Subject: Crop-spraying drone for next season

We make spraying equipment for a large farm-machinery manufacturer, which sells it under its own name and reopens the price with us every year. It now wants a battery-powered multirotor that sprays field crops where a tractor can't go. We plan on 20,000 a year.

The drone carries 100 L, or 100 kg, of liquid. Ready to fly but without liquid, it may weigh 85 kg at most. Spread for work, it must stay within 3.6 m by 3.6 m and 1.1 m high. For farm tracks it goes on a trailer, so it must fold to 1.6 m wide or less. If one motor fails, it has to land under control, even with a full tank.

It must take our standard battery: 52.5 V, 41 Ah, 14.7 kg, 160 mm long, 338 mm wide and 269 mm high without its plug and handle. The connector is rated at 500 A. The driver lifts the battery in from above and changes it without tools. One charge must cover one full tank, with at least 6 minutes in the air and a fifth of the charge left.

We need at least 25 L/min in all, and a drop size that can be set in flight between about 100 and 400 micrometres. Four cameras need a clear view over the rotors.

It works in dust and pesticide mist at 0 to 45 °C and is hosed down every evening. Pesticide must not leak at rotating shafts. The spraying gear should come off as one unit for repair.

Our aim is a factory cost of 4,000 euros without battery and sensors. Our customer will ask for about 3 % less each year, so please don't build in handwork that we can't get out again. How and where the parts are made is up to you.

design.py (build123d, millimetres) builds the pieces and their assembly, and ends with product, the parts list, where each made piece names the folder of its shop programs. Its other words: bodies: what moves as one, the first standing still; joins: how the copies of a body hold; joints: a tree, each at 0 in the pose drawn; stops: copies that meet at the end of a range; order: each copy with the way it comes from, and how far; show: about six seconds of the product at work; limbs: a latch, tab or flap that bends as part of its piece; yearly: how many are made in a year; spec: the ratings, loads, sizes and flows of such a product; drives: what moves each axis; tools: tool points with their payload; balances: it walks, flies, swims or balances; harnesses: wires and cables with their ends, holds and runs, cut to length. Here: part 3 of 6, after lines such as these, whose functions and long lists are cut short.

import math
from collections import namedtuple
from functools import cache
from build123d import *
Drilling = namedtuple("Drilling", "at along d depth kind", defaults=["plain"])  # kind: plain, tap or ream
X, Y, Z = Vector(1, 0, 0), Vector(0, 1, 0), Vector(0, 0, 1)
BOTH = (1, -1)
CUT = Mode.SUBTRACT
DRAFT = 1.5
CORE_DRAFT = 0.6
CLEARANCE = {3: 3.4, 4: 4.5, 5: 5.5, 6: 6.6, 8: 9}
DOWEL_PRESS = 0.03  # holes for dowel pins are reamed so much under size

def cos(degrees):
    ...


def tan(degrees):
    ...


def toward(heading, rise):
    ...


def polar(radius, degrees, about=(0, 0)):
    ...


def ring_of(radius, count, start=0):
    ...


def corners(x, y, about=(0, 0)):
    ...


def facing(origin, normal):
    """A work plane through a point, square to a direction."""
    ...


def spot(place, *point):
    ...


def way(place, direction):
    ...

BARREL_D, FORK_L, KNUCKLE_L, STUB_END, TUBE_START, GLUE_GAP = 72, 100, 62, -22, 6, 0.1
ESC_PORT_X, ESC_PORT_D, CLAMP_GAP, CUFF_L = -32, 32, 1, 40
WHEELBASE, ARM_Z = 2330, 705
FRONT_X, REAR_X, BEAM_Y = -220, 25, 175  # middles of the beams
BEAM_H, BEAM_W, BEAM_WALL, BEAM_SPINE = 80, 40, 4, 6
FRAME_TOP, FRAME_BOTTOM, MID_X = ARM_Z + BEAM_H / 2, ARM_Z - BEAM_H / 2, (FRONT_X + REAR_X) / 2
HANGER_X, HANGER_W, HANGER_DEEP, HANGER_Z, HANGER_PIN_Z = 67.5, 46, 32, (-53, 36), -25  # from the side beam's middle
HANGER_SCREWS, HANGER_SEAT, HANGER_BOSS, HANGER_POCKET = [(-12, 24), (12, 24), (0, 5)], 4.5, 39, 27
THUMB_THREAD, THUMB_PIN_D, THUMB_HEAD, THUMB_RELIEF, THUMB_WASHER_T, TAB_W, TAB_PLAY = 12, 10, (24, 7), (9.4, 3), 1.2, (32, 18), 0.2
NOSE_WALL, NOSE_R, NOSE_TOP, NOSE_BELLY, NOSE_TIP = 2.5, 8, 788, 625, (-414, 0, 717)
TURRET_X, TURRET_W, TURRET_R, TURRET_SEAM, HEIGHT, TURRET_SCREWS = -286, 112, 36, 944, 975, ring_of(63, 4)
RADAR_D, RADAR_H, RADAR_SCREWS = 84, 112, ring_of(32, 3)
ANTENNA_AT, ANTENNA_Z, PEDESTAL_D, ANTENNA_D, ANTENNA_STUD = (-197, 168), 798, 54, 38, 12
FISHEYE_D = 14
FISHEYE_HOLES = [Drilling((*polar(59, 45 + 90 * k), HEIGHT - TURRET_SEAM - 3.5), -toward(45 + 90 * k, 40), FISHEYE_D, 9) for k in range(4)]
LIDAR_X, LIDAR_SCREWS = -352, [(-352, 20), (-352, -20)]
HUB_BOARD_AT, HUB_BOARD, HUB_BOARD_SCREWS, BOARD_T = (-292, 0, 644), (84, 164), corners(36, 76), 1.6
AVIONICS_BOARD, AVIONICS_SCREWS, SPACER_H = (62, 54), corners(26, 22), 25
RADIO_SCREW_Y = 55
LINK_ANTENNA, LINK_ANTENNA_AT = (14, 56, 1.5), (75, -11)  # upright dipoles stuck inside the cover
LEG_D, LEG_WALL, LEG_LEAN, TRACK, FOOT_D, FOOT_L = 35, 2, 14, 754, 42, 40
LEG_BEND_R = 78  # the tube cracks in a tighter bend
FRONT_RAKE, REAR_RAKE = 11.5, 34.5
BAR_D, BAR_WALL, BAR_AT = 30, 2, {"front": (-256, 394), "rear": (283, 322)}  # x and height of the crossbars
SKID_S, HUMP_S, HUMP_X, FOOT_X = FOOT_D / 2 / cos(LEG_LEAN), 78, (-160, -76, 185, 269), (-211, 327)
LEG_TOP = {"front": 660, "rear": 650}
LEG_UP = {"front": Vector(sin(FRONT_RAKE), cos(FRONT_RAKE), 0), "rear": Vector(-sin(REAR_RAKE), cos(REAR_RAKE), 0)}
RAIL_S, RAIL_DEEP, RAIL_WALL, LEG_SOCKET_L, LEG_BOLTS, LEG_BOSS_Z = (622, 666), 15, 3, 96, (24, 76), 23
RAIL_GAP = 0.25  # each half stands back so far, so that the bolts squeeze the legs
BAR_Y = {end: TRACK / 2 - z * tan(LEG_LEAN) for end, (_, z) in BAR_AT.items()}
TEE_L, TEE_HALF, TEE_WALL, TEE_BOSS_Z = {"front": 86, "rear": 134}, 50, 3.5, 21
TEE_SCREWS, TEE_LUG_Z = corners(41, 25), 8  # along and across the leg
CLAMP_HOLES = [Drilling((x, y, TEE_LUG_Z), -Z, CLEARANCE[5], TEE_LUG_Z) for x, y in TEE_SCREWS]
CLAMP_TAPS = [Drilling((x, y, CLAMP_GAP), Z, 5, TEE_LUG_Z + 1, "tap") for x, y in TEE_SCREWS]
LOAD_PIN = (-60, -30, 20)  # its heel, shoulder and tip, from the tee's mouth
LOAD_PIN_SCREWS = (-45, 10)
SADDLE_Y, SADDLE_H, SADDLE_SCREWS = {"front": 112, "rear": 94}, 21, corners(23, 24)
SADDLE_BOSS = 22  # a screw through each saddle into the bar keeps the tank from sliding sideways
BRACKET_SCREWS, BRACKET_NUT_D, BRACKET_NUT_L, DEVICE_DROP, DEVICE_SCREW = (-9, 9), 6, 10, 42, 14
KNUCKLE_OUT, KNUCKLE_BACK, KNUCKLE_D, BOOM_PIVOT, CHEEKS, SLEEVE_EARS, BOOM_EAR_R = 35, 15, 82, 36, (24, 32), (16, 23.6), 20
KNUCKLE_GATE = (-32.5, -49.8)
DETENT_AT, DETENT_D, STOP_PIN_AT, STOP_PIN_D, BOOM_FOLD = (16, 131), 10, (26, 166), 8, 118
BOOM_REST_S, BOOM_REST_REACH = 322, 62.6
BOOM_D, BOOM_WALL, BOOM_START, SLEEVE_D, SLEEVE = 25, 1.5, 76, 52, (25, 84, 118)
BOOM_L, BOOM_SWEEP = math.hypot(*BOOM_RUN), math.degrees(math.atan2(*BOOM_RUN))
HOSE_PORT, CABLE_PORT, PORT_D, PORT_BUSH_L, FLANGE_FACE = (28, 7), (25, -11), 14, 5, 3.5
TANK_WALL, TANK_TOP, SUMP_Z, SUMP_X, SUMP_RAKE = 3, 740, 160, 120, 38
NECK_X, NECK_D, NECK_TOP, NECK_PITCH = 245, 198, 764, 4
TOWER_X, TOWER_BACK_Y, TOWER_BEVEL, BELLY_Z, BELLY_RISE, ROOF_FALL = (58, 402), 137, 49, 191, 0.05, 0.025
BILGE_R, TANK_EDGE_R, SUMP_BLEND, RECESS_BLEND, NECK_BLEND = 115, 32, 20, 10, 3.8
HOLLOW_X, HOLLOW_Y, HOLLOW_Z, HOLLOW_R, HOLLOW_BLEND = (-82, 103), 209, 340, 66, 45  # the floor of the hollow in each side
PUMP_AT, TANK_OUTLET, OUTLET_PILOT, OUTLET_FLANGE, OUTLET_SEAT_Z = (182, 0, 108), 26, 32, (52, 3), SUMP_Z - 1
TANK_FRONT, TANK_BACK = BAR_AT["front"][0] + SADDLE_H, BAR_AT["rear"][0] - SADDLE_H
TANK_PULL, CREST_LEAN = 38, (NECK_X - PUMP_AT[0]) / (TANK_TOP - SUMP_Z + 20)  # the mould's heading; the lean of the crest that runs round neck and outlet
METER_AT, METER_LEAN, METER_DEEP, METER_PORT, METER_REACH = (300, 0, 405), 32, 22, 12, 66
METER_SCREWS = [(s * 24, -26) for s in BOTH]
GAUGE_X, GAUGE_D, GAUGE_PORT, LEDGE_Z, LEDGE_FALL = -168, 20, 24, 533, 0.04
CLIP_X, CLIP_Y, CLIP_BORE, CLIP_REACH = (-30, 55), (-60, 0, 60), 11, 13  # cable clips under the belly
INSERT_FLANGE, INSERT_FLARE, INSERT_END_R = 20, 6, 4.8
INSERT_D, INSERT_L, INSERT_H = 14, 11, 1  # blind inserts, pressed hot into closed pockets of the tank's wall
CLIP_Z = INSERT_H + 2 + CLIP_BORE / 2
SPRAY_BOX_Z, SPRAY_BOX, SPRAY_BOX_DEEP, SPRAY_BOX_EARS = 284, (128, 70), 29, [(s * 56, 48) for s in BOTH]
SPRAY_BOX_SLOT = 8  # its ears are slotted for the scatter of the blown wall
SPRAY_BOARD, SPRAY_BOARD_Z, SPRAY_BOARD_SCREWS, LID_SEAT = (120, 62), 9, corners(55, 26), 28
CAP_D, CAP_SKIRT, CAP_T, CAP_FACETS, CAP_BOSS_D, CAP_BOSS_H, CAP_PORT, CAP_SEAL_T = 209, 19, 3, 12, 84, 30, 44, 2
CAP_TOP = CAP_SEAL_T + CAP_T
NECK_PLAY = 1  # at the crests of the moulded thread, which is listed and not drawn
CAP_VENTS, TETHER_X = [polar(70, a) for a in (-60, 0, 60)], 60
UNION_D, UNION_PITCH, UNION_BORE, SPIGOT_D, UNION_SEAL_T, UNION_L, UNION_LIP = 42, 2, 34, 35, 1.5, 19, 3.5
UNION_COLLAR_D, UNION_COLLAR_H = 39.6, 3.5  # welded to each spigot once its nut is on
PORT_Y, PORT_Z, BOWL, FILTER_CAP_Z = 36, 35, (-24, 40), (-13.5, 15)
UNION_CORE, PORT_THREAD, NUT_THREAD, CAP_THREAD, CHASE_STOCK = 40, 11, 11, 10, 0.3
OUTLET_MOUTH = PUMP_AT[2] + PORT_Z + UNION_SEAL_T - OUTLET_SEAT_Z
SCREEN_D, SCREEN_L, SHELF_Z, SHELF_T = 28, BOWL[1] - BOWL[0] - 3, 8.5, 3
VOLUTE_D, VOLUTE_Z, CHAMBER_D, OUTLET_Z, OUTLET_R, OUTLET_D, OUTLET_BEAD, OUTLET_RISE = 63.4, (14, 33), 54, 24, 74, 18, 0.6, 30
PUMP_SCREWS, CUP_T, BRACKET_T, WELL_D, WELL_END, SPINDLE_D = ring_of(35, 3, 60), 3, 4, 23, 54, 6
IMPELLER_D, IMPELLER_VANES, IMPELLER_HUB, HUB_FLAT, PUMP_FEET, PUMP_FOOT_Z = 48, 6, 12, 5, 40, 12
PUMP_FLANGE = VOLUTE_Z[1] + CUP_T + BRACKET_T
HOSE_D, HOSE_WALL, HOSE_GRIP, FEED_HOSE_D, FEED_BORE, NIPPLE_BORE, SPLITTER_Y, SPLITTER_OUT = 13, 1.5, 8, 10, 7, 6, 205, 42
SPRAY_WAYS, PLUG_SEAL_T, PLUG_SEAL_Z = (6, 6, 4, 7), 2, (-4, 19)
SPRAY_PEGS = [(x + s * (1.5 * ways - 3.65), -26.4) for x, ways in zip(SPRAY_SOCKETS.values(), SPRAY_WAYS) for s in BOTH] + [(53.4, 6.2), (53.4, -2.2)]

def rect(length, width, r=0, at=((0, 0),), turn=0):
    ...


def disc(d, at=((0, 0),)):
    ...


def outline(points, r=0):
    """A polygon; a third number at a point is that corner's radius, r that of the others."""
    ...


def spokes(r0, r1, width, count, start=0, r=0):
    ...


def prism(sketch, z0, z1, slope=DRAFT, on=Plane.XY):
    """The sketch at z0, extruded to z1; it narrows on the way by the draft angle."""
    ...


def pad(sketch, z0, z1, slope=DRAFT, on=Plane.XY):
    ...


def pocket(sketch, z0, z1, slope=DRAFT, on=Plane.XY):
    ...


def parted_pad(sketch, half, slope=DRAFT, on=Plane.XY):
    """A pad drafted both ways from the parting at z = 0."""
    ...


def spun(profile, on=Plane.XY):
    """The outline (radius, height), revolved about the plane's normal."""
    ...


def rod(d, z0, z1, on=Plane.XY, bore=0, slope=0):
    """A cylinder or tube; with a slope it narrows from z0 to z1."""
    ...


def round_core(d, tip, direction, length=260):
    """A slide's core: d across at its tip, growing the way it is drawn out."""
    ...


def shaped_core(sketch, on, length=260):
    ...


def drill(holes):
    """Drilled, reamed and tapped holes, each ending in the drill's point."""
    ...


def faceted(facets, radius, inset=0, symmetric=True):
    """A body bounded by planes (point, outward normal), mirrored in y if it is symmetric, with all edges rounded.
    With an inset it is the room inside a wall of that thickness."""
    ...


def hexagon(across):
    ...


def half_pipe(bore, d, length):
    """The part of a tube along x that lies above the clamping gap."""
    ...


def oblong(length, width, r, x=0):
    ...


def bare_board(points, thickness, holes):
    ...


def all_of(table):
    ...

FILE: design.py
def make_turret():
    """The radar's dome; z = 0 is the top of the nose."""
    high = TURRET_SEAM - NOSE_TOP
    neck = TURRET_W - 2 * high * tan(1) - 2 * NOSE_WALL - GLUE_GAP
    with BuildPart() as part:
        pad(rect(TURRET_W, TURRET_W, TURRET_R), 0, high, 1)
        pad(rect(TURRET_W + 6, TURRET_W + 6, TURRET_R + 3), 0, 3, 20)
        pad(spokes(50, 69, 13, len(TURRET_SCREWS), r=6), 0, 2.5)
        pad(rect(neck, neck, TURRET_R - (TURRET_W - neck) / 2), high, high + 5, 1)
        pocket(rect(TURRET_W - 2 * NOSE_WALL, TURRET_W - 2 * NOSE_WALL, TURRET_R - NOSE_WALL), 0, high - NOSE_WALL, 1)
        pocket(rect(neck - 4, neck - 4, TURRET_R - 7), high - NOSE_WALL, high + 6, 1)
        pocket(disc(3.8, TURRET_SCREWS), 0, 4, 0)
    return part.part


def make_turret_cap(raw=False):
    taper = (TURRET_SEAM - NOSE_TOP) * tan(1)
    with BuildPart() as part:
        pad(rect(TURRET_W - 2 * taper, TURRET_W - 2 * taper, TURRET_R - taper), 0, HEIGHT - TURRET_SEAM, 1)
        fillet(part.edges().group_by(Axis.Z)[-1], 10)
        offset(amount=-NOSE_WALL, openings=part.faces().sort_by(Axis.Z)[0])
        if not raw:
            drill(FISHEYE_HOLES)
    return part.part


def make_fisheye_camera():
    with BuildPart() as part:
        add(spun([(0, -12), (FISHEYE_D / 2 - 0.03, -12), (FISHEYE_D / 2 - 0.03, -0.5), (5, -0.5), (3, 1.2, 4), (0, 1.4)]))
    return part.part


def make_main_radar():
    with BuildPart() as part:
        add(spun([(0, 0), (RADAR_D / 2, 0), (RADAR_D / 2, 24), (RADAR_D / 2 - 4, 26), (RADAR_D / 2 - 4, RADAR_H, 6), (0, RADAR_H)]))
        pocket(disc(4, RADAR_SCREWS), 0, 10, 0)
    return part.part


def make_rtk_antenna():
    with BuildPart() as part:
        add(spun([(0, -12), (ANTENNA_STUD / 2, -12), (ANTENNA_STUD / 2, 0), (ANTENNA_D / 2, 0), (ANTENNA_D / 2 - 1, 28, 3), (0, 28)]))
    return part.part


def make_link_antenna():
    width, length, thickness = LINK_ANTENNA
    with BuildPart() as part:
        pad(rect(width, length, 2), 0, thickness, 0)
    return part.part


def make_lidar():
    """LiDAR and pilot's camera in one case; it hangs from z = 0."""
    with BuildPart() as part:
        pad(rect(52, 62, 8), 0, -48, 3)
        fillet(part.edges().group_by(Axis.Z)[0], 5)
        add(rod(20, 20, 31, facing((0, 0, -20), -X), bore=13))
        pocket(disc(4, [(0, y) for _, y in LIDAR_SCREWS]), 0, -10, 0)
    return part.part


def make_radio_module():
    with BuildPart() as part:
        pad(rect(32, 94, 4), 0, 16, 0)
        pad(rect(28, 2, at=[(0, 6 * k) for k in range(-7, 8)]), 16, 21, 0)
        pad(rect(14, 2 * RADIO_SCREW_Y + 12, 5), 0, 3, 0)
        pocket(disc(CLEARANCE[4], [(0, s * RADIO_SCREW_Y) for s in BOTH]), 0, 3, 0)
    return part.part


def make_distribution_board():
    return bare_board(oblong(*HUB_BOARD, 4), BOARD_T, HUB_BOARD_SCREWS + AVIONICS_SCREWS)


def make_avionics_board():
    return bare_board(oblong(*AVIONICS_BOARD, 4), BOARD_T, AVIONICS_SCREWS)


def make_board_spacer():
    with BuildPart() as part:
        pad(hexagon(5.5), 0, SPACER_H, 0)
        Hole(1.5)
    return part.part


# ---------------------------------------------------------------- landing gear and booms


def leg_plane(side):
    """side: -1 left, 1 right."""
    return Pos(0, side * TRACK / 2, 0) * Rot(90 + side * LEG_LEAN, 0, 0)


def on_leg(end, s):
    x, z = BAR_AT[end]
    start = Vector(x, z / cos(LEG_LEAN), 0)
    return start + LEG_UP[end] * ((s - start.Y) / LEG_UP[end].Y)


def leg_corners():
    hump = [Vector(x, s, 0) for x, s in zip(HUMP_X, (SKID_S, HUMP_S, HUMP_S, SKID_S))]
    return [on_leg("front", LEG_TOP["front"]), on_leg("front", SKID_S), *hump, on_leg("rear", SKID_S), on_leg("rear", LEG_TOP["rear"])]


def leg_bolts():
    return [tuple(on_leg(end, top) - LEG_UP[end] * d)[:2] for end, top in LEG_TOP.items() for d in LEG_BOLTS]


def leg_holes():
    return [Drilling((x, y, LEG_D / 2), -Z, CLEARANCE[5], LEG_D + 1) for x, y in leg_bolts()]


def bent_tube(points, radius, d, wall):
    with BuildPart() as part:
        with BuildLine(mode=Mode.PRIVATE) as path:
            FilletPolyline(*points, radius=radius)
        line = path.wire()
        sweep(Plane(line @ 0, x_dir=Z.cross(line % 0), z_dir=line % 0) * (disc(d) - disc(d - 2 * wall)), line)
    return part.part


def make_leg_frame():
    with BuildPart() as part:
        add(bent_tube(leg_corners(), LEG_BEND_R, LEG_D, LEG_WALL))
        drill(leg_holes())
    return part.part


def leg_ends():
    return [Plane(on_leg(end, top), x_dir=Z.cross(LEG_UP[end]), z_dir=-LEG_UP[end]) for end, top in LEG_TOP.items()]


def leg_sockets():
    return [spun([(0, -1.5), (LEG_D / 2, 0), (LEG_D / 2, LEG_SOCKET_L + 20), (0, LEG_SOCKET_L + 22)], leg) for leg in leg_ends()]


def tab_faces(outer):
    """The upright faces of a rail half's tabs, at their pins. A pair of tabs fills a hanger's pocket."""
    z = ARM_Z + HANGER_PIN_Z
    to_beam = TRACK / 2 - z * tan(LEG_LEAN) - BEAM_Y - BEAM_W / 2
    level, reach = toward(-90 if outer else 90, 90 - LEG_LEAN), (HANGER_POCKET - to_beam if outer else to_beam) - TAB_PLAY
    return [Plane(Vector(MID_X + s * HANGER_X, z / cos(LEG_LEAN), 0) + level * reach, x_dir=X, z_dir=level) for s in BOTH]


def tab_holes(outer):
    return [Drilling(face.origin, -face.z_dir, THUMB_PIN_D, 19, "ream") for face in tab_faces(outer)]


@cache
def rail_half(outer, raw=False):
    """Two halves clamp the tops of a leg frame; their tabs go up into the hangers."""
    low, high = RAIL_S
    span = lambda inset, fore, aft: outline([(on_leg(end, s).X + shift, s) for end, shift, s in (("front", fore, low + inset), ("rear", aft, low + inset),
                                                                                                 ("rear", aft, high - inset), ("front", fore, high - inset))], 3)
    faces = tab_faces(outer)
    eyes = [tuple(face.origin - face.z_dir * 7)[:2] for face in faces]
    root, eye = (w / 2 for w in TAB_W)
    both_sides = lambda x, half: outline([(x + a, *rest) for a, *rest in half] + [(x - a, *rest) for a, *rest in half[::-1]])
    tabs = Sketch() + [both_sides(x, [(root, high - RAIL_WALL), (eye, y - 6, 20), (eye, y + 11, eye - 0.5)]) for x, y in eyes]
    hollows = Sketch() + [both_sides(x, [(root - 4.5, high + 1, 2), (eye - 3, y - 9, 2)]) for x, y in eyes]
    under_face = lambda wall: prism(rect(900, 400), -wall, -100, 0, faces[0])
    deep = 2 * RAIL_DEEP if outer else RAIL_DEEP
    with BuildPart() as part:
        pad(span(0, -6, 6), 0, RAIL_DEEP, 4)
        add(prism(tabs, 0, deep, 2) & under_face(0))
        r = LEG_D / 2
        for leg in leg_ends():
            add(spun([(0, -5), (r + 1, -3), (r + 3.5, 1), (r + 3.5, LEG_SOCKET_L - 2), (r, LEG_SOCKET_L), (0, LEG_SOCKET_L)], leg))
        split(bisect_by=Plane.XY.offset(RAIL_GAP))
        pad(disc(13, leg_bolts()), 10, LEG_BOSS_Z, 3)
        socket = rect(LEG_D + 6, 107, 2, [tuple(on_leg("rear", LEG_TOP["rear"]) - LEG_UP["rear"] * 50)[:2]], REAR_RAKE)
        pocket(span(RAIL_WALL, 21, 2.5) - socket, 0, RAIL_DEEP - RAIL_WALL, 2)
        # The tabs are cored out below their eyes
        add(prism(hollows, 0, deep - 4, 2) & under_face(4), mode=CUT)
        pocket(disc(5.4, eyes), 0, 2 * RAIL_DEEP, -1)
        add(leg_sockets(), mode=CUT)
        pocket(disc(CLEARANCE[5], leg_bolts()), 17, LEG_BOSS_Z, -2)
        if not raw:
            drill(tab_holes(outer))
    return part.part


def make_rail_half_a():
    """The left leg's outer half."""
    return rail_half(outer=True)


def make_rail_half_b():
    """The left leg's inner half."""
    with BuildPart() as part:
        mirror(rail_half(outer=False), Plane.XZ)
    return part.part


def make_rail_half_c():
    """The right leg's inner half."""
    return rail_half(outer=False)


def make_rail_half_d():
    """The right leg's outer half."""
    with BuildPart() as part:
        mirror(rail_half(outer=True), Plane.XZ)
    return part.part


def tee_place(end, side):
    up = way(leg_plane(side), LEG_UP[end])
    return Plane((BAR_AT[end][0], side * BAR_Y[end], BAR_AT[end][1]), x_dir=-side * Y, z_dir=(-side * Y).cross(up)).location


def tee_leg(end):
    """The leg's direction in a tee."""
    return way(tee_place(end, -1).inverse() * leg_plane(-1), LEG_UP[end])


def clamp_place(end, side=1):
    """The inboard (1) or outboard (-1) half of a tee's clamp, in the tee's frame."""
    return Plane((0, 0, 0), x_dir=tee_leg(end), z_dir=tee_leg(end).cross(Z) * side).location


def moved(holes, place):
    return [Drilling(spot(place, *hole.at), way(place, hole.along), *hole[2:]) for hole in holes]


def leg_room():
    """The leg, and all beyond a clamp's gap."""
    return rod(LEG_D, -200, 200, Plane.YZ) + prism(rect(400, 400), CLAMP_GAP, -200, 0)


def leg_clamp(slope=0):
    """Half of a clamp on a leg that lies along x, before the leg's room is taken out."""
    r, (x, y) = LEG_D / 2 + TEE_WALL, TEE_SCREWS[0]
    lug = outline([(-6.4, 0), (-6, y + 6, 3.4), (6, y + 6, 3.4), (6.4, 0), (6, -y - 6, 3.4), (-6, -y - 6, 3.4)])
    roof = prism(outline([(-40, 0), (-40, TEE_LUG_Z - 0.2), (0, TEE_LUG_Z + 0.22), (40, TEE_LUG_Z - 0.2), (40, 0)]), -60, 60, 0, Plane.YZ)
    with BuildPart() as part:
        add(spun([(0, -TEE_HALF - 3), (r, -TEE_HALF), (r, TEE_HALF), (0, TEE_HALF + 3)], Plane.YZ))
        add([Pos(s * x, 0, 0) * prism(lug, 0, 10, slope) & roof for s in BOTH])
    return part.part


def make_tee_cap(raw=False):
    with BuildPart() as part:
        add(leg_clamp(DRAFT))
        add(leg_room(), mode=CUT)
        if not raw:
            drill(CLAMP_TAPS)
    return part.part


def tee_cores(end):
    """The leg's saddle and the socket of the load pin."""
    heel = TEE_L[end] + LOAD_PIN[0]
    hollow = round_core(BAR_D - 4, (10, 0, 0), X, heel - 9)[0] - clamp_place(end) * rod(LEG_D + 2 * TEE_WALL - 0.6, -50, 50, Plane.YZ)
    return [(clamp_place(end) * leg_room(), -X), (hollow + round_core(BAR_D + 0.1, (heel, 0, 0), X)[0], X)]


def tee_holes(end):
    pin = [Drilling((TEE_L[end] + LOAD_PIN_SCREWS[0], 0, s * TEE_BOSS_Z), -s * Z, CLEARANCE[5], 8) for s in BOTH]
    return [*moved(CLAMP_HOLES, clamp_place(end)), *pin, Drilling((TEE_L[end] + LOAD_PIN[1] - 5, -BAR_D / 2 - TEE_WALL, 0), Y, 8, 5)]


def tee(end, raw):
    up, bar = tee_leg(end), BAR_D / 2 + TEE_WALL
    with BuildPart() as part:
        add(clamp_place(end) * leg_clamp())
        add(spun([(0, 0), (bar, 0), (bar, TEE_L[end] - 1), (0, TEE_L[end] + 3)], Plane.YZ))
        parted_pad(outline([tuple(up * 38 + X * 19)[:2], tuple(up * -36 + X * 19)[:2], (TEE_L[end] / 2, -16), (TEE_L[end] / 2, 16)]), 2.5, 3)
        parted_pad(disc(12, [(TEE_L[end] + LOAD_PIN_SCREWS[0], 0)]), TEE_BOSS_Z)
        for core, _ in tee_cores(end):
            add(core, mode=CUT)
        if not raw:
            drill(tee_holes(end))
    return part.part


def make_front_tee(raw=False):
    return tee("front", raw)


def make_rear_tee(raw=False):
    return tee("rear", raw)


def flange_place(side):
    x, z = BAR_AT["rear"]
    return Plane((x + KNUCKLE_BACK, side * (BAR_Y["rear"] + KNUCKLE_OUT), z), x_dir=-side * X, z_dir=side * Y).location


def knuckle_flange():
    """The left knuckle's flange, in its tee's frame."""
    return Plane(tee_place("rear", -1).inverse() * flange_place(-1))


def hose_port():
    return prism(disc(PORT_D, [HOSE_PORT, CABLE_PORT]), -2.5, 5, -1, knuckle_flange())


def outboard():
    """All beyond the flange's back, which falls both ways from the parting."""
    return prism(outline([(2 - KNUCKLE_OUT, 0), (-KNUCKLE_OUT, 70), (-300, 70), (-300, -70), (-KNUCKLE_OUT, -70)]), -100, 100, 0, Plane.XZ)


def knuckle_cores():
    """The leg's saddle, and the slide that forms the flange's rim, the cheeks and the hose's port."""
    return [(clamp_place("rear", -1) * leg_room(), X), ((rod(KNUCKLE_D + 8, -3, 200, knuckle_flange()) & outboard()) + hose_port(), -X)]


def knuckle_holes():
    def pair(radius, angle, *sizes):
        out, back = polar(radius, angle + BOOM_SWEEP)
        return [Drilling((back, s * (CHEEKS[1] + 1), BOOM_PIVOT + out), -s * Y, *sizes) for s in BOTH]

    in_cheeks = pair(0, 0, 8, 11, "ream") + pair(*DETENT_AT, DETENT_D, 12.5, "tap") + pair(*STOP_PIN_AT, STOP_PIN_D - DOWEL_PRESS, 11, "ream")
    return moved(CLAMP_TAPS, clamp_place("rear", -1)) + moved(in_cheeks, knuckle_flange().location)


@cache
def make_boom_knuckle_left(raw=False):
    on = knuckle_flange()
    with BuildPart() as part:
        add(clamp_place("rear", -1) * leg_clamp())
        add(rod(KNUCKLE_D, -3, FLANGE_FACE, on, slope=5) & outboard())
        parted_pad(rect(31, 3.4, at=[(14.5 - KNUCKLE_OUT, y) for y in (-26, -6, 14)]), 18)
        pad(rect(7, 24, at=[(KNUCKLE_GATE[0], KNUCKLE_GATE[1] + 12)]), -2, 2, 0)
        # Two cheeks, ribbed out to a cone
        cheeks = prism(rect(60, CHEEKS[1] - CHEEKS[0] + 0.8, at=[(0, s * sum(CHEEKS) / 2) for s in BOTH]), 0, 60, CORE_DRAFT)
        ribs = prism(rect(3.6, 16, at=[(x, s * (CHEEKS[1] + 5)) for x in (-15, 15) for s in BOTH]), 3, 22, 1)
        tip = BOOM_PIVOT + 14
        plan = prism(outline([(-28, 3), (28, 3), (12, tip, 11), (-12, tip, 11)]), -50, 50, 0, Plane.XZ)
        add(on.location * (cheeks & plan & rod(KNUCKLE_D - 2, 3, 60, slope=5)))
        add(on.location * (ribs & rod(KNUCKLE_D - 2.4, 3, 40, slope=14) & plan))
        add([knuckle_cores()[0][0], hose_port()], mode=CUT)
        if not raw:
            drill(knuckle_holes())
    return part.part


def make_boom_knuckle_right():
    with BuildPart() as part:
        mirror(make_boom_knuckle_left(), Plane.XZ)
    return part.part


def sleeve_holes():
    """In each ear the pivot's thread, and the ball's seats for the spread and the folded boom."""
    radius, angle = DETENT_AT
    return ([Drilling((0, 0, s * SLEEVE_EARS[1]), -s * Z, 6, 10, "tap") for s in BOTH]
            + [Drilling((*polar(radius, angle + fold), s * (SLEEVE_EARS[1] + 0.5)), -s * Z, 5, 2) for fold in (0, BOOM_FOLD) for s in BOTH])


@cache
def make_boom_sleeve_left(raw=False):
    """x runs out along the boom from the pivot, z is up."""
    (root, _, tip), r, (low, high), bore = SLEEVE, SLEEVE_D / 2, SLEEVE_EARS, (BOOM_D + GLUE_GAP) / 2
    (x, y), ear = polar(*STOP_PIN_AT), BOOM_EAR_R
    face = y + STOP_PIN_D / 2
    with BuildPart() as part:
        add(spun([(low - 0.6, root), (r, root), (r, root + 3), (r - 2.45, root + 3), (r - 2.45, root + 6), (low + 2.3, root + 6), (bore + 3.4, 50),
                  (bore + 2.6, tip), (bore + 0.45, tip), (bore, BOOM_START), (bore - 1.5, BOOM_START), (bore - 1, 50)], Plane.YZ))
        pad(rect(3, 14, at=[(r - 1.5, 0)]), root, root + 2.5, 0, Plane.YZ)
        # Each ear has a tail that meets a stop pin when the boom is spread
        plates = prism(rect(44, high - low + 0.5, at=[(0, s * (low + high) / 2) for s in BOTH]), root, x - 3, CORE_DRAFT, Plane.YZ)
        plan = disc(2 * ear) + outline([(root, ear + 0.5), (x - 1, ear - 0.1, 6), (x - 2.8, face + 0.04), (-0.3, face - 0.3), (-0.3, -ear), (root, -ear - 0.3)])
        add(plates & prism(plan, -r, r, 0))
        if not raw:
            drill(sleeve_holes())
    return part.part


def make_boom_sleeve_right():
    with BuildPart() as part:
        mirror(make_boom_sleeve_left(), Plane.XZ)
    return part.part


def cover_profile(inset):
    (root, waist, tip), r = SLEEVE, SLEEVE_D / 2 - inset
    return [(r, root + 3), (r - 0.6, waist - inset), (r - 3, waist - inset), (r - 3.3, waist + 14, 14 - inset), (r - 8.4, tip + 2.2 - inset)]


def make_boom_cover():
    with BuildPart() as part:
        add(spun([*cover_profile(0), (0, SLEEVE[2] + 2.2), (0, SLEEVE[2]), *cover_profile(2.2)[::-1]], Plane.YZ))
        add(rod(BOOM_D + GLUE_GAP, 0, 200, Plane.YZ), mode=CUT)
    return part.part


def make_boom_rest():
    """Band on a front leg, with a pad that the folded spray head lies against."""
    with BuildPart() as part:
        pad(disc(LEG_D + 7), 0, 30, 1)
        pad(outline([(-13, 14), (13, 14), (9, BOOM_REST_REACH, 5), (-9, BOOM_REST_REACH, 5)]), 0, 18, 1)
        pocket(outline([(-10, 10), (10, 10), (6, BOOM_REST_REACH - 3, 2), (-6, BOOM_REST_REACH - 3, 2)]) - disc(LEG_D + 7.4), 0, 19, -1)
        add(rod(LEG_D + GLUE_GAP, 0, 31, slope=-CORE_DRAFT), mode=CUT)
    return part.part


def crossbar_length(end):
    return 2 * (BAR_Y[end] - TEE_L[end] - LOAD_PIN[1])


def crossbar_place(end):
    """x along the bar, z level and away from the tank, y up."""
    out = X if end == "rear" else -X
    return Plane((BAR_AT[end][0], 0, BAR_AT[end][1]), x_dir=Z.cross(out), z_dir=out).location


def load_pin_place(end, side):
    """z points to the side of the screws, away from the tank."""
    place = tee_place(end, side) * Pos(TEE_L[end], 0, 0)
    return place if way(place, Z).dot(way(crossbar_place(end), Z)) > 0 else place * Rot(180, 0, 0)


def crossbar_holes(end):
    pins = [crossbar_place(end).inverse() * load_pin_place(end, side) for side in (-1, 1)]
    return {"pins": [Drilling(spot(p, LOAD_PIN_SCREWS[1], 0, BAR_D / 2), way(p, -Z), CLEARANCE[5], 4) for p in pins],
            "bracket": [Drilling((x, 0, BAR_D / 2), -Z, BRACKET_NUT_D, 4) for x in BRACKET_SCREWS],
            "saddles": [Drilling((s * SADDLE_Y[end], 0, BAR_D / 2), -Z, BRACKET_NUT_D, 4) for s in BOTH]}


def crossbar(end):
    half = crossbar_length(end) / 2
    with BuildPart() as part:
        add(rod(BAR_D, -half, half, Plane.YZ, BAR_D - 2 * BAR_WALL))
        drill(all_of(crossbar_holes(end)))
    return part.part


def make_front_crossbar():
    return crossbar("front")


def make_rear_crossbar():
    return crossbar("rear")


def make_load_pin():
    heel, shoulder, tip = LOAD_PIN
    r, nose = BAR_D / 2, BAR_D / 2 - BAR_WALL - 0.05
    with BuildPart() as part:
        add(spun([(0, heel), (r, heel), (r, shoulder - 8), (r - 5, shoulder - 7), (r - 5, shoulder - 3), (r, shoulder - 2), (r, shoulder), (nose, shoulder),
                  (nose, tip - 1), (nose - 1, tip), (0, tip)], Plane.YZ))
        pocket(disc(5, [(x, 0) for x in LOAD_PIN_SCREWS]), 0, r, 0)
    return part.part


def saddle_cores():
    return [round_core(BAR_D + 0.1, (0, 0, SADDLE_H), s * X) for s in BOTH]

def make_tank_saddle():
    """Ring on a crossbar; its foot, at z = 0, is screwed to the tank."""
    r, (x, y) = BAR_D / 2 + 2.8, SADDLE_SCREWS[0]
    hoop = lambda radius: outline([(-radius - 0.6, 1), (radius + 0.6, 1), (radius, SADDLE_H + radius, radius - 0.5), (-radius, SADDLE_H + radius, radius - 0.5)])
    with BuildPart() as part:
        pad(rect(2 * x + 16, 2 * y + 14, 6), 1, 5)
        add(prism(hoop(r), -40, 40, 0, Plane.YZ) & prism(rect(2 * x + 14, 80), 1, 50, 1))
        add(prism(hoop(r + 4), -40, 40, 0, Plane.YZ) & prism(rect(3.6, 80, at=[(k * 13, 0) for k in (-1, 0, 1)]), 1, 50, 1))
        pad(disc(9.6), SADDLE_H + BAR_D / 2, SADDLE_H + SADDLE_BOSS)
        pocket(disc(CLEARANCE[4]), SADDLE_H + SADDLE_BOSS, SADDLE_H, 1)
        add([core for core, _ in saddle_cores()], mode=CUT)
        add(prism(rect(2 * x + 8, 31.4, 1), 1, 10, 2) - rod(2 * r, -40, 40, facing((0, 0, SADDLE_H), X)), mode=CUT)
        pocket(disc(CLEARANCE[5], SADDLE_SCREWS), 1, 6, 0)
        pocket(rect(9, 4, 1.9, corners(6.5, y + 1)), 1, 6, -3)
    return part.part


def make_sensor_bracket():
    """Hangs a lamp or radar under a crossbar, in that bar's frame."""
    r = BAR_D / 2
    with BuildPart() as part:
        add(half_pipe(BAR_D, BAR_D + 6, 36))
        pad(outline([(-17, -r), (17, -r), (26, -r - 10), (26, -DEVICE_DROP - 10), (-26, -DEVICE_DROP - 10), (-26, -r - 10)], 1), CLAMP_GAP, CLAMP_GAP + 3)
        pad(disc(9.5, [(x, 0) for x in BRACKET_SCREWS]), r - 2, r + 5)
        add(rod(BAR_D, -30, 30, Plane.YZ), mode=CUT)
        pocket(disc(CLEARANCE[4], [(x, 0) for x in BRACKET_SCREWS] + [(s * DEVICE_SCREW, -DEVICE_DROP) for s in BOTH]), 0, r + 6, 0)
    return part.part


def make_rear_radar():
    with BuildPart() as part:
        pad(rect(58, 42, 8), 0, 22, 0)
        fillet(part.edges().group_by(Axis.Z)[-1], 3)
        pocket(rect(3, 8, at=[(6 * k, 21) for k in range(-3, 4)]), 0, 9, 0)
        pocket(disc(4, [(s * DEVICE_SCREW, 0) for s in BOTH]), 0, 9, 0)
    return part.part


def make_spotlight():
    with BuildPart() as part:
        pad(rect(86, 42, 8), 0, 26, 0)
        pocket(rect(76, 33, 4), 26, 24, 0)
        pocket(disc(13, [(17 * k - 25.5, s * 8) for k in range(4) for s in BOTH]), 24, 19, 35)
        pocket(disc(4, [(s * DEVICE_SCREW, 0) for s in BOTH]), 0, 9, 0)
    return part.part


# ---------------------------------------------------------------- tank


def crest_x(z):
    return PUMP_AT[0] + (z - SUMP_Z + 10) * CREST_LEAN


def ridge(y, z, normal, fore, aft):
    """Two facets that meet on the crest and fall away from it, forward and aft."""
    across = Vector(1, 0, -CREST_LEAN)
    return [((crest_x(z), y, z), Vector(normal) + across * slope) for slope in (-fore, aft)]


def meter_place():
    """z stands out of the recess's floor, y runs up along the flow."""
    return Plane(METER_AT, x_dir=Y, z_dir=toward(0, -METER_LEAN)).location


def tank_hull(inset):
    """The round belly and the flanks. The rear corners are cut back to clear the rotors."""
    back = TOWER_X[1]
    return faceted([((TANK_FRONT - 85, 0, 0), -X), ((TANK_FRONT, 0, 282), toward(180, -52)), ((-150, 0, 224), toward(180, -74)),
                    *ridge(0, BELLY_Z, -Z, BELLY_RISE, 0.05), *ridge(250, 220, toward(90, -76), 0.04, 0.05), *ridge(258, 310, toward(90, 2.5), 0.02, 0.05),
                    ((-150, 255, 340), (-0.1, 1, 0.12)), ((back, TOWER_BACK_Y, 0), toward(TOWER_BEVEL, 0)), ((back + 75, 0, 0), X), ((0, 0, TANK_TOP + 160), Z)], BILGE_R, inset)


def tank_hollows(inset):
    """A deep hollow in each side, with a round lip below; it runs up through the ledge and along the tower."""
    front, rear = HOLLOW_X
    return [faceted([((0, s * HOLLOW_Y, HOLLOW_Z), (0.02, -s, -0.085)), ((rear, s * HOLLOW_Y, HOLLOW_Z), (0.55, -s, -0.15)),
                     ((front, s * HOLLOW_Y, HOLLOW_Z), (-0.72, -s, -0.14)), ((0, s * HOLLOW_Y, HOLLOW_Z), (0.04, -s, -1.1)),
                     ((0, 0, TANK_TOP + 260), Z), ((0, s * 400, 0), s * Y)], HOLLOW_R, -inset, symmetric=False) for s in BOTH]


def tank_profile(inset):
    """The L seen from the side: the ledge under the battery, and the tower that overhangs the rear crossbar."""
    (front, back), crest = TOWER_X, crest_x(TANK_TOP)
    ledge, roof = lambda x: on_belly(x, 0, top=True).position.Z, lambda x: TANK_TOP - abs(x - crest) * ROOF_FALL
    with BuildSketch() as side:
        add(outline([(TANK_FRONT, 100, 20), (TANK_FRONT, ledge(TANK_FRONT), 38), (front - 12, ledge(front - 12), 44), (front, roof(front), 42),
                     (crest, TANK_TOP, 400), (back, roof(back), 42), (back, 466, 100), (TANK_BACK, 368, 22), (TANK_BACK, 100, 20)]))
        if inset:
            offset(amount=-inset)
    return prism(side.sketch, -400, 400, 0, Plane.XZ)


def tank_sump(inset):
    return faceted([((SUMP_X, 0, SUMP_Z), toward(180, -SUMP_RAKE)), ((246, 0, 0), X), *ridge(104, SUMP_Z, toward(90, -38), 0.03, 0.03),
                    *ridge(0, SUMP_Z, -Z, 0.02, 0.02), ((0, 0, 250), Z)], 14, inset)


def tank_recesses(inset):
    """The channel for meter and hoses in the back, a step on each side of it, the groove for the gauge's cable in front,
    and a scoop for each rear arm in the tower's shoulder."""
    flare = tan(TANK_PULL + 2)
    channel = [((230, 0, 0), -X), (spot(meter_place(), 0, 0, -METER_DEEP), toward(180, METER_LEAN)), ((230, 27, 300), (-flare, 1, 0)),
               (spot(meter_place(), 42, 0, -METER_DEEP), (-flare, 1, flare * tan(METER_LEAN))), ((0, 0, 100), -Z), ((0, 0, 700), Z), ((520, 0, 0), X)]
    step = [((TANK_BACK - 12, 0, 255), toward(180, 24)), ((TANK_BACK - 12, 18, 0), toward(135, 0)), ((TANK_BACK - 12, 0, 255), toward(180, -50)), ((TANK_BACK + 30, 0, 0), X)]
    groove = [((TANK_FRONT + 10, 0, 0), X), ((TANK_FRONT + 10, 12, 0), toward(40, 0)), ((-400, 0, 0), -X), ((0, 0, 600), Z), ((0, 0, 200), -Z)]
    scoop = lambda s: [((58, s * 136, ARM_Z), toward(-s * 48, -6)), ((58, s * 136, ARM_Z - 28), toward(-s * 48, -62)), ((0, 0, 900), Z), ((-100, 0, 0), -X), ((0, s * 400, 0), s * Y)]
    return [faceted(channel, 12, -inset), faceted(groove, 10, -inset), *(Pos(0, s * 98, 0) * faceted(step, 10, -inset) for s in BOTH),
            *(faceted(scoop(s), 36, -inset, symmetric=False) for s in BOTH)]


def creases(builder, select=Select.LAST):
    """The edges, of the last feature or of all, at which two faces meet at an angle; the longest first."""
    normals = {edge: [] for edge in builder.edges(select) if edge.length > 0.001}
    for face in builder.faces(select):
        for edge in normals.keys() & face.edges():
            normals[edge].append(face.normal_at(edge @ 0.5))
    sharp = [edge for edge, pair in normals.items() if pair[0].get_angle(pair[-1]) > 1]
    return sorted(sharp, key=lambda edge: [round(v, 1) for v in (-edge.length, *edge @ 0.5)])


@cache
def tank_body(inset=0):
    with BuildPart() as part:
        add(tank_hull(inset))
        add(tank_hollows(inset), mode=CUT)
        fillet(creases(part), HOLLOW_BLEND - inset)
        add(tank_profile(inset), mode=Mode.INTERSECT)
        fillet(creases(part), TANK_EDGE_R - inset)
        add(tank_sump(inset))
        fillet(creases(part), SUMP_BLEND + inset)
        add(tank_recesses(inset), mode=CUT)
        fillet(creases(part), RECESS_BLEND - inset)
        # Filler neck, and the flat seat that the outlet is welded to
        add(rod(NECK_D - 2 * inset, TANK_TOP - 20, NECK_TOP, facing((NECK_X, 0, 0), Z)))
        fillet([edge for edge in creases(part) if edge.center().Z < NECK_TOP - 5], NECK_BLEND + inset)
        add(rod(OUTLET_FLANGE[0] + 2, OUTLET_SEAT_Z + inset, SUMP_Z + inset + 2, facing((PUMP_AT[0], 0, 0), Z), slope=-70))
    return part.part


def saddle_places():
    return [crossbar_place(end) * Pos(s * y, 0, -SADDLE_H) for end, y in SADDLE_Y.items() for s in BOTH]


def spray_box_place():
    return Plane((TANK_FRONT, 0, SPRAY_BOX_Z), x_dir=-Y, z_dir=-X).location


def on_belly(x, y, top):
    """A place on the belly's ledge or underside, with z out of the tank and x along it."""
    z, up, slope = (LEDGE_Z, Z, LEDGE_FALL) if top else (BELLY_Z, -Z, BELLY_RISE)
    normal = (up - Vector(1, 0, -CREST_LEAN) * slope).normalized()
    return Plane((x, y, z + (crest_x(z) - x) * normal.X / normal.Z), x_dir=Y.cross(normal), z_dir=normal).location


def gauge_place():
    return on_belly(GAUGE_X, 0, top=True)


def tank_nuts():
    """Where the inserts sit in the tank's wall, with z out of it."""
    foot_y = PORT_Y + UNION_SEAL_T + PUMP_FLANGE - BRACKET_T + PUMP_FOOT_Z
    return {"saddles": [place * Pos(x, y, 0) for place in saddle_places() for x, y in SADDLE_SCREWS],
            "box": [spray_box_place() * Pos(x, y, 0) for x, y in SPRAY_BOX_EARS],
            "meter": [meter_place() * Pos(x, y, -METER_DEEP) for x, y in METER_SCREWS],
            "clips": [on_belly(x, y - CLIP_REACH, top=False) for y in CLIP_Y for x in CLIP_X],
            "pumps": [Pos(x, y, SUMP_Z + 0.7) * Rot(180, 0, 0) for x, y in corners(PUMP_FEET, foot_y, PUMP_AT)]}


def tank_inserts():
    """Two more, in the sump's front, are free for accessories."""
    return all_of(tank_nuts()) + [facing((SUMP_X - 18 * tan(SUMP_RAKE), s * 14, SUMP_Z + 18), toward(180, -SUMP_RAKE)).location for s in BOTH]


def level_ticks():
    """The scale on the tower's right rear corner, about 5 L a tick."""
    out = toward(TOWER_BEVEL, 0)
    on = Plane((TOWER_X[1], TOWER_BACK_Y, 0), x_dir=Z.cross(out), z_dir=out)
    return prism(rect(24, 2, at=[(80, z) for z in range(480, TANK_TOP - 30, 40)]), 1, -0.4, 0, on).solids()


def tank_holes():
    return [Drilling(spot(gauge_place(), 0, 0, 1), way(gauge_place(), -Z), GAUGE_PORT, TANK_WALL + 3),
            Drilling((PUMP_AT[0], 0, OUTLET_SEAT_Z), Z, OUTLET_PILOT, TANK_WALL + 3)]


def insert_profile(top):
    r = INSERT_D / 2
    return [(r + INSERT_FLARE + 0.2, top), (r + INSERT_FLARE + 0.2, 0.05), (r, 0.05, INSERT_FLARE), (r, -INSERT_L, INSERT_END_R), (0, -INSERT_L)]


def insert_pockets():
    return [place * spun([(0, 5), *insert_profile(5)]) for place in tank_inserts()]


def insert_bosses():
    """The wall closes round each insert, so no fastening pierces it."""
    r, floor = INSERT_D / 2 + TANK_WALL, -INSERT_L - TANK_WALL
    rim, skin = r + 3.6, -TANK_WALL - 0.1
    boss = spun([(0, 0), (rim, 0), (rim, skin), (r + 0.1, skin, 3.4), (r - 0.3, floor, INSERT_END_R + TANK_WALL), (0, floor)])
    return [place * boss for place in tank_inserts()]


def make_tank():
    with BuildPart() as part:
        add(tank_body() - insert_pockets() - level_ticks())
        add(tank_body(TANK_WALL) - insert_bosses(), mode=CUT)
        drill(tank_holes())
    return part.part


def make_tank_outlet():
    """Threaded fitting, spin-welded under the sump; z = 0 is the tank's face"""
    (flange, thick), mouth, r = OUTLET_FLANGE, OUTLET_MOUTH, UNION_D / 2
    with BuildPart() as part:
        add(spun([(TANK_OUTLET / 2, mouth), (r - 1, mouth), (r, mouth + 1), (r, -thick), (flange / 2, -thick), (flange / 2, 0), (OUTLET_PILOT / 2, 0),
                  (OUTLET_PILOT / 2, TANK_WALL - 0.5), (OUTLET_PILOT / 2 - 0.5, TANK_WALL), (TANK_OUTLET / 2, TANK_WALL)]))
    return part.part


def make_tank_insert():
    """Its knurl and barbs, 0.6 over the pocket's size, are left off"""
    with BuildPart() as part:
        add(spun([(2.5, INSERT_H), *insert_profile(INSERT_H), (0, 1 - INSERT_L), (2.5, 1 - INSERT_L)]))
        add(rod(INSERT_FLANGE, -INSERT_L, INSERT_H), mode=Mode.INTERSECT)
    return part.part


def make_cable_clip():
    """P-clip; the cables run along x."""
    with BuildPart() as part:
        pad(rect(12, CLIP_REACH + 7, 3, [(0, CLIP_REACH / 2 - 3)]), INSERT_H, 5, 0)
        pad(disc(CLIP_BORE + 4, [(CLIP_REACH, CLIP_Z)]), -6, 6, 0, Plane.YZ)
        pocket(disc(CLIP_BORE, [(CLIP_REACH, CLIP_Z)]), -6, 6, 0, Plane.YZ)
        Hole(CLEARANCE[5] / 2)
    return part.part


def make_level_gauge():
    r, inside = GAUGE_D / 2, -TANK_WALL - 4.5
    with BuildPart() as part:
        add(spun([(0, -16), (r - 1, -16), (r + 0.6, inside - 1), (r + 0.6, inside), (r, inside), (r, 0), (19, 0), (19, 4), (16, 4), (16, 11, 2), (0, 11)]))
    return part.part


def make_flow_meter():
    with BuildPart() as part:
        pad(rect(52, 34, 7), -38, 38, 0, Plane.XZ)
        ports = [(s * METER_PORT, 0) for s in BOTH]
        for x, _ in ports:
            pad(Pos(x, 0) * hexagon(18), 6 - METER_REACH, METER_REACH - 6, 0, Plane.XZ)
        pad(disc(16, ports), -METER_REACH, METER_REACH, 0, Plane.XZ)
        for s in BOTH:
            pocket(disc(HOSE_D, ports), s * METER_REACH, s * (METER_REACH - HOSE_GRIP), 0, Plane.XZ)
        pocket(disc(9, ports), -METER_REACH, METER_REACH, 0, Plane.XZ)
        pad(rect(2 * METER_SCREWS[0][0] + 12, 14, 6, [(0, METER_SCREWS[0][1])]), INSERT_H - METER_DEEP, -16, 0)
        pocket(disc(11, METER_SCREWS), -17, 20, 0)
        pocket(disc(CLEARANCE[5], METER_SCREWS), -METER_DEEP, 0, 0)
    return part.part


def fluted(d, count, depth):
    """A circle with shallow scallops for the fingers."""
    with BuildSketch() as sketch:
        Circle(d / 2)
        with PolarLocations(d / 2 - depth + 2 * d, count):
            Circle(2 * d, mode=CUT)
    return sketch.sketch


def make_filler_cap():
    top = CAP_TOP + CAP_BOSS_H
    with BuildPart() as part:
        pad(fluted(CAP_D, CAP_FACETS, 2.3), -CAP_SKIRT, CAP_TOP, 2)
        add(spun([(CAP_D / 2 - 6, CAP_TOP), (CAP_D / 2 + 1, CAP_TOP), (CAP_D / 2 + 1, CAP_TOP - 3.5)]), mode=CUT)
        pad(fluted(CAP_BOSS_D, CAP_FACETS, 1.1), CAP_TOP, top, 4)
        pocket(disc(NECK_D + NECK_PLAY), CAP_SEAL_T, -CAP_SKIRT, -CORE_DRAFT)
        pocket(disc(CAP_BOSS_D - 7), CAP_SEAL_T, top - CAP_T, 4)
        pocket(disc(CAP_PORT), top - CAP_T, top, 0)
        pocket(disc(8, CAP_VENTS), CAP_SEAL_T, CAP_TOP, 0)
        # Blind socket for the flap's tether, and eye for the lanyard
        pad(disc(8, [(0, TETHER_X)]), CAP_SEAL_T, CAP_TOP - 10)
        pocket(disc(4, [(0, TETHER_X)]), CAP_TOP, CAP_TOP - 8, CORE_DRAFT)
        pad(rect(14, 14, 6, [(0, CAP_D / 2 + 2)]) - disc(7, [(0, CAP_D / 2 + 3)]), -CAP_SKIRT, 3 - CAP_SKIRT, 0)
    return part.part


def tether_arch(grow=0):
    """The room under the tether, seen from the side."""
    return outline([(20, -CAP_BOSS_H), (20, grow), (32 - grow / 2, grow, 5 - grow), (48, 9 + 1.3 * grow, 7 + grow), (TETHER_X + grow - 1, -3 + grow / 2, 14 + grow),
                    (TETHER_X + grow - 0.5, -CAP_BOSS_H)])


def make_cap_flap():
    """Plug for the small filling port, with a thumb tab and a tether; z = 0 is the cap's top."""
    r, stud = CAP_PORT / 2, facing((0, TETHER_X, -CAP_BOSS_H), Z)
    with BuildPart() as part:
        pad(disc(CAP_PORT + 14) + outline([(-25, -14), (-10, -52, 8), (10, -52, 8), (25, -14)]), 0, 3, 0)
        pad(rect(14, 1.6, 0.7, [(0, y) for y in (-34, -39, -44)]), 3, 4, 0)
        add(spun([(r - 2.5, 0), (r + 0.3, 0), (r + 0.3, -CAP_T), (r + 0.7, -CAP_T - 0.6), (r - 0.8, -8), (r - 2.2, -8)]))
        pad(tether_arch(2) - tether_arch(), -3, 3, 0, Plane.YZ)
        add(spun([(0, 0), (2, 0), (2, -CAP_T), (2.3, -CAP_T - 0.4), (1, -7), (0, -7)], stud) & prism(rect(6, 2), 0, -8, 0, stud.shift_origin(stud.origin + Y / 2)))
    return part.part


def make_vent_valve():
    with BuildPart() as part:
        add(spun([(1.5, -8), (3.5, -8), (4.6, -CAP_T - 1), (4.6, -CAP_T), (4, -CAP_T), (4, 0), (10, 0), (10, 4, 1.5), (4, 5), (3, 6.5), (0, 6.5), (0, 2), (1.5, 2)]))
        pocket(disc(2.4, ring_of(6.5, 5)), 6, 3, 0)
    return part.part


def spray_box_ports():
    """Windows for the plugs: along the lower wall, and in the left one."""
    return prism(rect(98, 10, at=[(0, -SPRAY_BOX[1] / 2)]) + rect(10, 26, at=[(SPRAY_BOX[0] / 2, 2)]), SPRAY_BOARD_Z, SPRAY_BOX_DEEP - 3.5, 3)


def make_spray_box():
    """Tray of the spray board; z = 0 is the tank's face, y is up."""
    with BuildPart() as part:
        pad(rect(*SPRAY_BOX, 6), INSERT_H, SPRAY_BOARD_Z)
        pad(rect(15, 30, 6, [(x, y - 8) for x, y in SPRAY_BOX_EARS]), INSERT_H, 5)
        pocket(rect(SPRAY_BOX[0] - 5, SPRAY_BOX[1] - 5, 3.5), SPRAY_BOARD_Z, INSERT_H + 2.5)
        pad(disc(6.6, SPRAY_BOARD_SCREWS), 3, SPRAY_BOARD_Z, 1)
        pocket(disc(2.3, SPRAY_BOARD_SCREWS), INSERT_H + 1.4, SPRAY_BOARD_Z, 0)
        pocket(rect(SPRAY_BOX_SLOT, CLEARANCE[5], 2.7, SPRAY_BOX_EARS), 0, SPRAY_BOARD_Z, 0)
    return part.part


def make_spray_box_lid():
    seat = SPRAY_BOARD_Z + BOARD_T
    with BuildPart() as part:
        pad(rect(*SPRAY_BOX, 6), SPRAY_BOARD_Z, SPRAY_BOX_DEEP)
        fillet(part.edges().group_by(Axis.Z)[-1], 3)
        offset(amount=-2, openings=part.faces().sort_by(Axis.Z)[0])
        pad(disc(6.6, SPRAY_BOARD_SCREWS), SPRAY_BOX_DEEP - 1, seat, 1)
        pad(rect(2, 44, at=[(12 * k, 0) for k in range(-3, 4)]), SPRAY_BOX_DEEP, SPRAY_BOX_DEEP + 1.5, 5)
        pocket(disc(3.5, SPRAY_BOARD_SCREWS), seat, SPRAY_BOX_DEEP, CORE_DRAFT)
        pocket(disc(5.9, SPRAY_BOARD_SCREWS), SPRAY_BOX_DEEP, LID_SEAT, 3)
        add(spray_box_ports(), mode=CUT)
    return part.part


def plug_seal_outlines(length, plugs):
    """y = 0 is the lid's rim."""
    frame = lambda x, width, low, high, r: [(a, b + (low + high) / 2, r) for a, b, _ in oblong(width, high - low, r, x)]
    return frame(0, length, *PLUG_SEAL_Z, 3), [frame(x, width, BOARD_T, BOARD_T + height, 0.5) for x, width, height in plugs]


def make_plug_seal(length, plugs):
    rim, windows = plug_seal_outlines(length, plugs)
    with BuildPart() as part:
        pad(outline(rim) - [outline(window) for window in windows], 0, PLUG_SEAL_T, 0)
    return part.part


def on_lid_wall(heading, half):
    return spray_box_place() * Plane((*polar(half, heading), SPRAY_BOARD_Z), x_dir=toward(heading + 90, 0), z_dir=toward(heading, DRAFT)).location


def make_spray_board():
    with BuildPart() as part:
        add(bare_board(oblong(*SPRAY_BOARD, 3), BOARD_T, SPRAY_BOARD_SCREWS))
        with Locations(*SPRAY_PEGS):
            Hole(1.5)
    return part.part


# ---------------------------------------------------------------- filter and pumps


def spigot_profile(length):
    """A union's plain end, from its face."""
    r = SPIGOT_D / 2
    return [(0, 0), (r - 0.03, 0), (r + 0.12, VOLUTE_Z[0]), (r + 0.12, length), (0, length)]


def make_union_collar():
    """The nut's lip pulls on it. It is drawn as welded, without its shear joint"""
    bore, r = SPIGOT_D / 2, UNION_COLLAR_D / 2
    with BuildPart() as part:
        add(spun([(bore, 0), (r - 0.04, 0), (r, UNION_COLLAR_H / 2), (r - 0.04, UNION_COLLAR_H), (bore + 0.15, UNION_COLLAR_H), (bore, UNION_COLLAR_H - 0.6)]))
        split(bisect_by=Plane.YZ.offset(r - 0.6), keep=Keep.BOTTOM)  # a flat keeps the gate's scar off seal and nut
    return part.part


def filter_cores():
    """The screen lies between two shelves and a keel. The inlet opens above the shelves and the pumps' ports below, so all liquid crosses the mesh."""
    floor, wall = Plane.YZ.offset(BOWL[1] - SCREEN_L), rod(UNION_BORE + 5, -30, 30, Plane.YZ)
    shelves, keel = (prism(section, 0, SCREEN_L, CORE_DRAFT, floor) - round_core(SCREEN_D, floor.origin, X)[0]
                     for section in (rect(50, SHELF_T, at=[(0, SHELF_Z)]), rect(SHELF_T, 10, at=[(0, -UNION_BORE / 2)])))
    bowl = round_core(UNION_BORE, floor.origin, X)[0] - shelves - keel
    inlet = round_core(SPIGOT_D - 5.6, (0, 0, 0), Z)[0] - wall + shaped_core(rect(26, 19, 9), Plane.XY)[0] + rod(UNION_D + 4, PORT_Z, 260)
    hood = (wall + rod(SPIGOT_D - 1, 0, 30)) & prism(outline([(-30, 30), (-30, SHELF_Z - 1), (0, SHELF_Z - 1.6), (30, SHELF_Z - 1), (30, 30)]), -30, 30, 0, Plane.YZ)
    return [(bowl, X), (inlet, Z)], [round_core(UNION_BORE - 1.4, (0, 0, 0), s * Y)[0] - hood - keel for s in BOTH]


def filter_ports():
    """The faces of both pumps' ports and of the bowl, each with the length of the plain pilot ahead of its thread."""
    return [(facing(out * reach, out), pilot) for out, reach, pilot in ((Y, PORT_Y, 0.2), (-Y, PORT_Y, 0.2), (X, BOWL[1], 2))]


def port_profile(pilot):
    """A port as it is turned, from its face back."""
    r = UNION_D / 2
    return [(r - 1.2, 0), (r - 1.2, -pilot), (r, -pilot - 1.2), (r, -pilot - PORT_THREAD - 1), (r + 1, -pilot - PORT_THREAD - 2)]


def make_filter_body(raw=False):
    (slides, ports), r = filter_cores(), UNION_D / 2 + CHASE_STOCK
    with BuildPart() as part:
        add(spun([(0, BOWL[0] - 1), (3, BOWL[0] - 1), (r - 0.1, BOWL[0], 4), (r - 0.1, BOWL[1] - 0.2), (0, BOWL[1] + 1)], Plane.YZ))
        for s in BOTH:
            add(rod(2 * r + 0.5, 0, PORT_Y, facing((0, 0, 0), s * Y), slope=CORE_DRAFT))
        add(spun(spigot_profile(PORT_Z), facing((0, 0, PORT_Z), -Z)))
        add([core for core, _ in slides] + ports, mode=CUT)
        if not raw:
            add([spun([(UNION_D / 2 - 2, 1), *port_profile(pilot), (UNION_D / 2 + 1, 1)], face) for face, pilot in filter_ports()], mode=CUT)
    return part.part


def chased_bore(floor, mouth, length, raw):
    """The bore of a nut or cap: cored small, then bored to the thread's core and threaded from the mouth."""
    if raw:
        return rod(UNION_CORE - CHASE_STOCK, mouth, floor, slope=CORE_DRAFT)
    return rod(UNION_CORE, mouth, floor) + rod(UNION_D, mouth, mouth + math.copysign(length, floor - mouth))


def make_union_nut(raw=False):
    """z = 0 is the back of its lip."""
    with BuildPart() as part:
        pad(disc(UNION_D + 7), UNION_L, 0, 1)
        pad(spokes(UNION_D / 2 + 2, UNION_D / 2 + 6, 3.6, 18, r=1), UNION_L, 0.5, 1)
        add(chased_bore(UNION_LIP, UNION_L, NUT_THREAD, raw), mode=CUT)
        pocket(disc(SPIGOT_D + 0.3), UNION_LIP, 0, -1)
    return part.part


def make_filter_cap(raw=False):
    """z = 0 is the inside of its top."""
    rim, wings = FILTER_CAP_Z
    with BuildPart() as part:
        pad(disc(UNION_D + 7), rim, 3, 1)
        pad(spokes(UNION_D / 2 + 2, UNION_D / 2 + 6, 3.6, 6, r=1), rim, 2.5, 1)
        pad(rect(44, 3.6, 1.5) + rect(3.6, 26, 1.5), 3, wings)
        add(chased_bore(0, rim, CAP_THREAD, raw), mode=CUT)
    return part.part


def make_filter_screen():
    """Its mesh is drawn as slots"""
    r, flare = SCREEN_D / 2 - 0.05, SCREEN_L * tan(CORE_DRAFT)
    with BuildPart() as part:
        add(spun([(r - 1.4, 0), (r, 0), (r + flare, SCREEN_L), (r + flare - 1.4, SCREEN_L)]))
        pocket(spokes(10, 20, 7, 8), 4, SCREEN_L - 4, 0)
    return part.part


def volute_core():
    return round_core(OUTLET_D - 7, (20, 0, OUTLET_Z), X)


def outlet_spigot(press=0):
    """The hose elbow snaps over its bead."""
    r, bead = (OUTLET_D - 1 - press) / 2, OUTLET_R - 5
    return spun([(0, 0), (r, 0), (r, bead), (r + OUTLET_BEAD, bead + 0.1), (r + OUTLET_BEAD, bead + 1), (r, bead + 3), (r, OUTLET_R - 0.3), (0, OUTLET_R + 1)],
                Plane((0, 0, OUTLET_Z), x_dir=Y, z_dir=X))
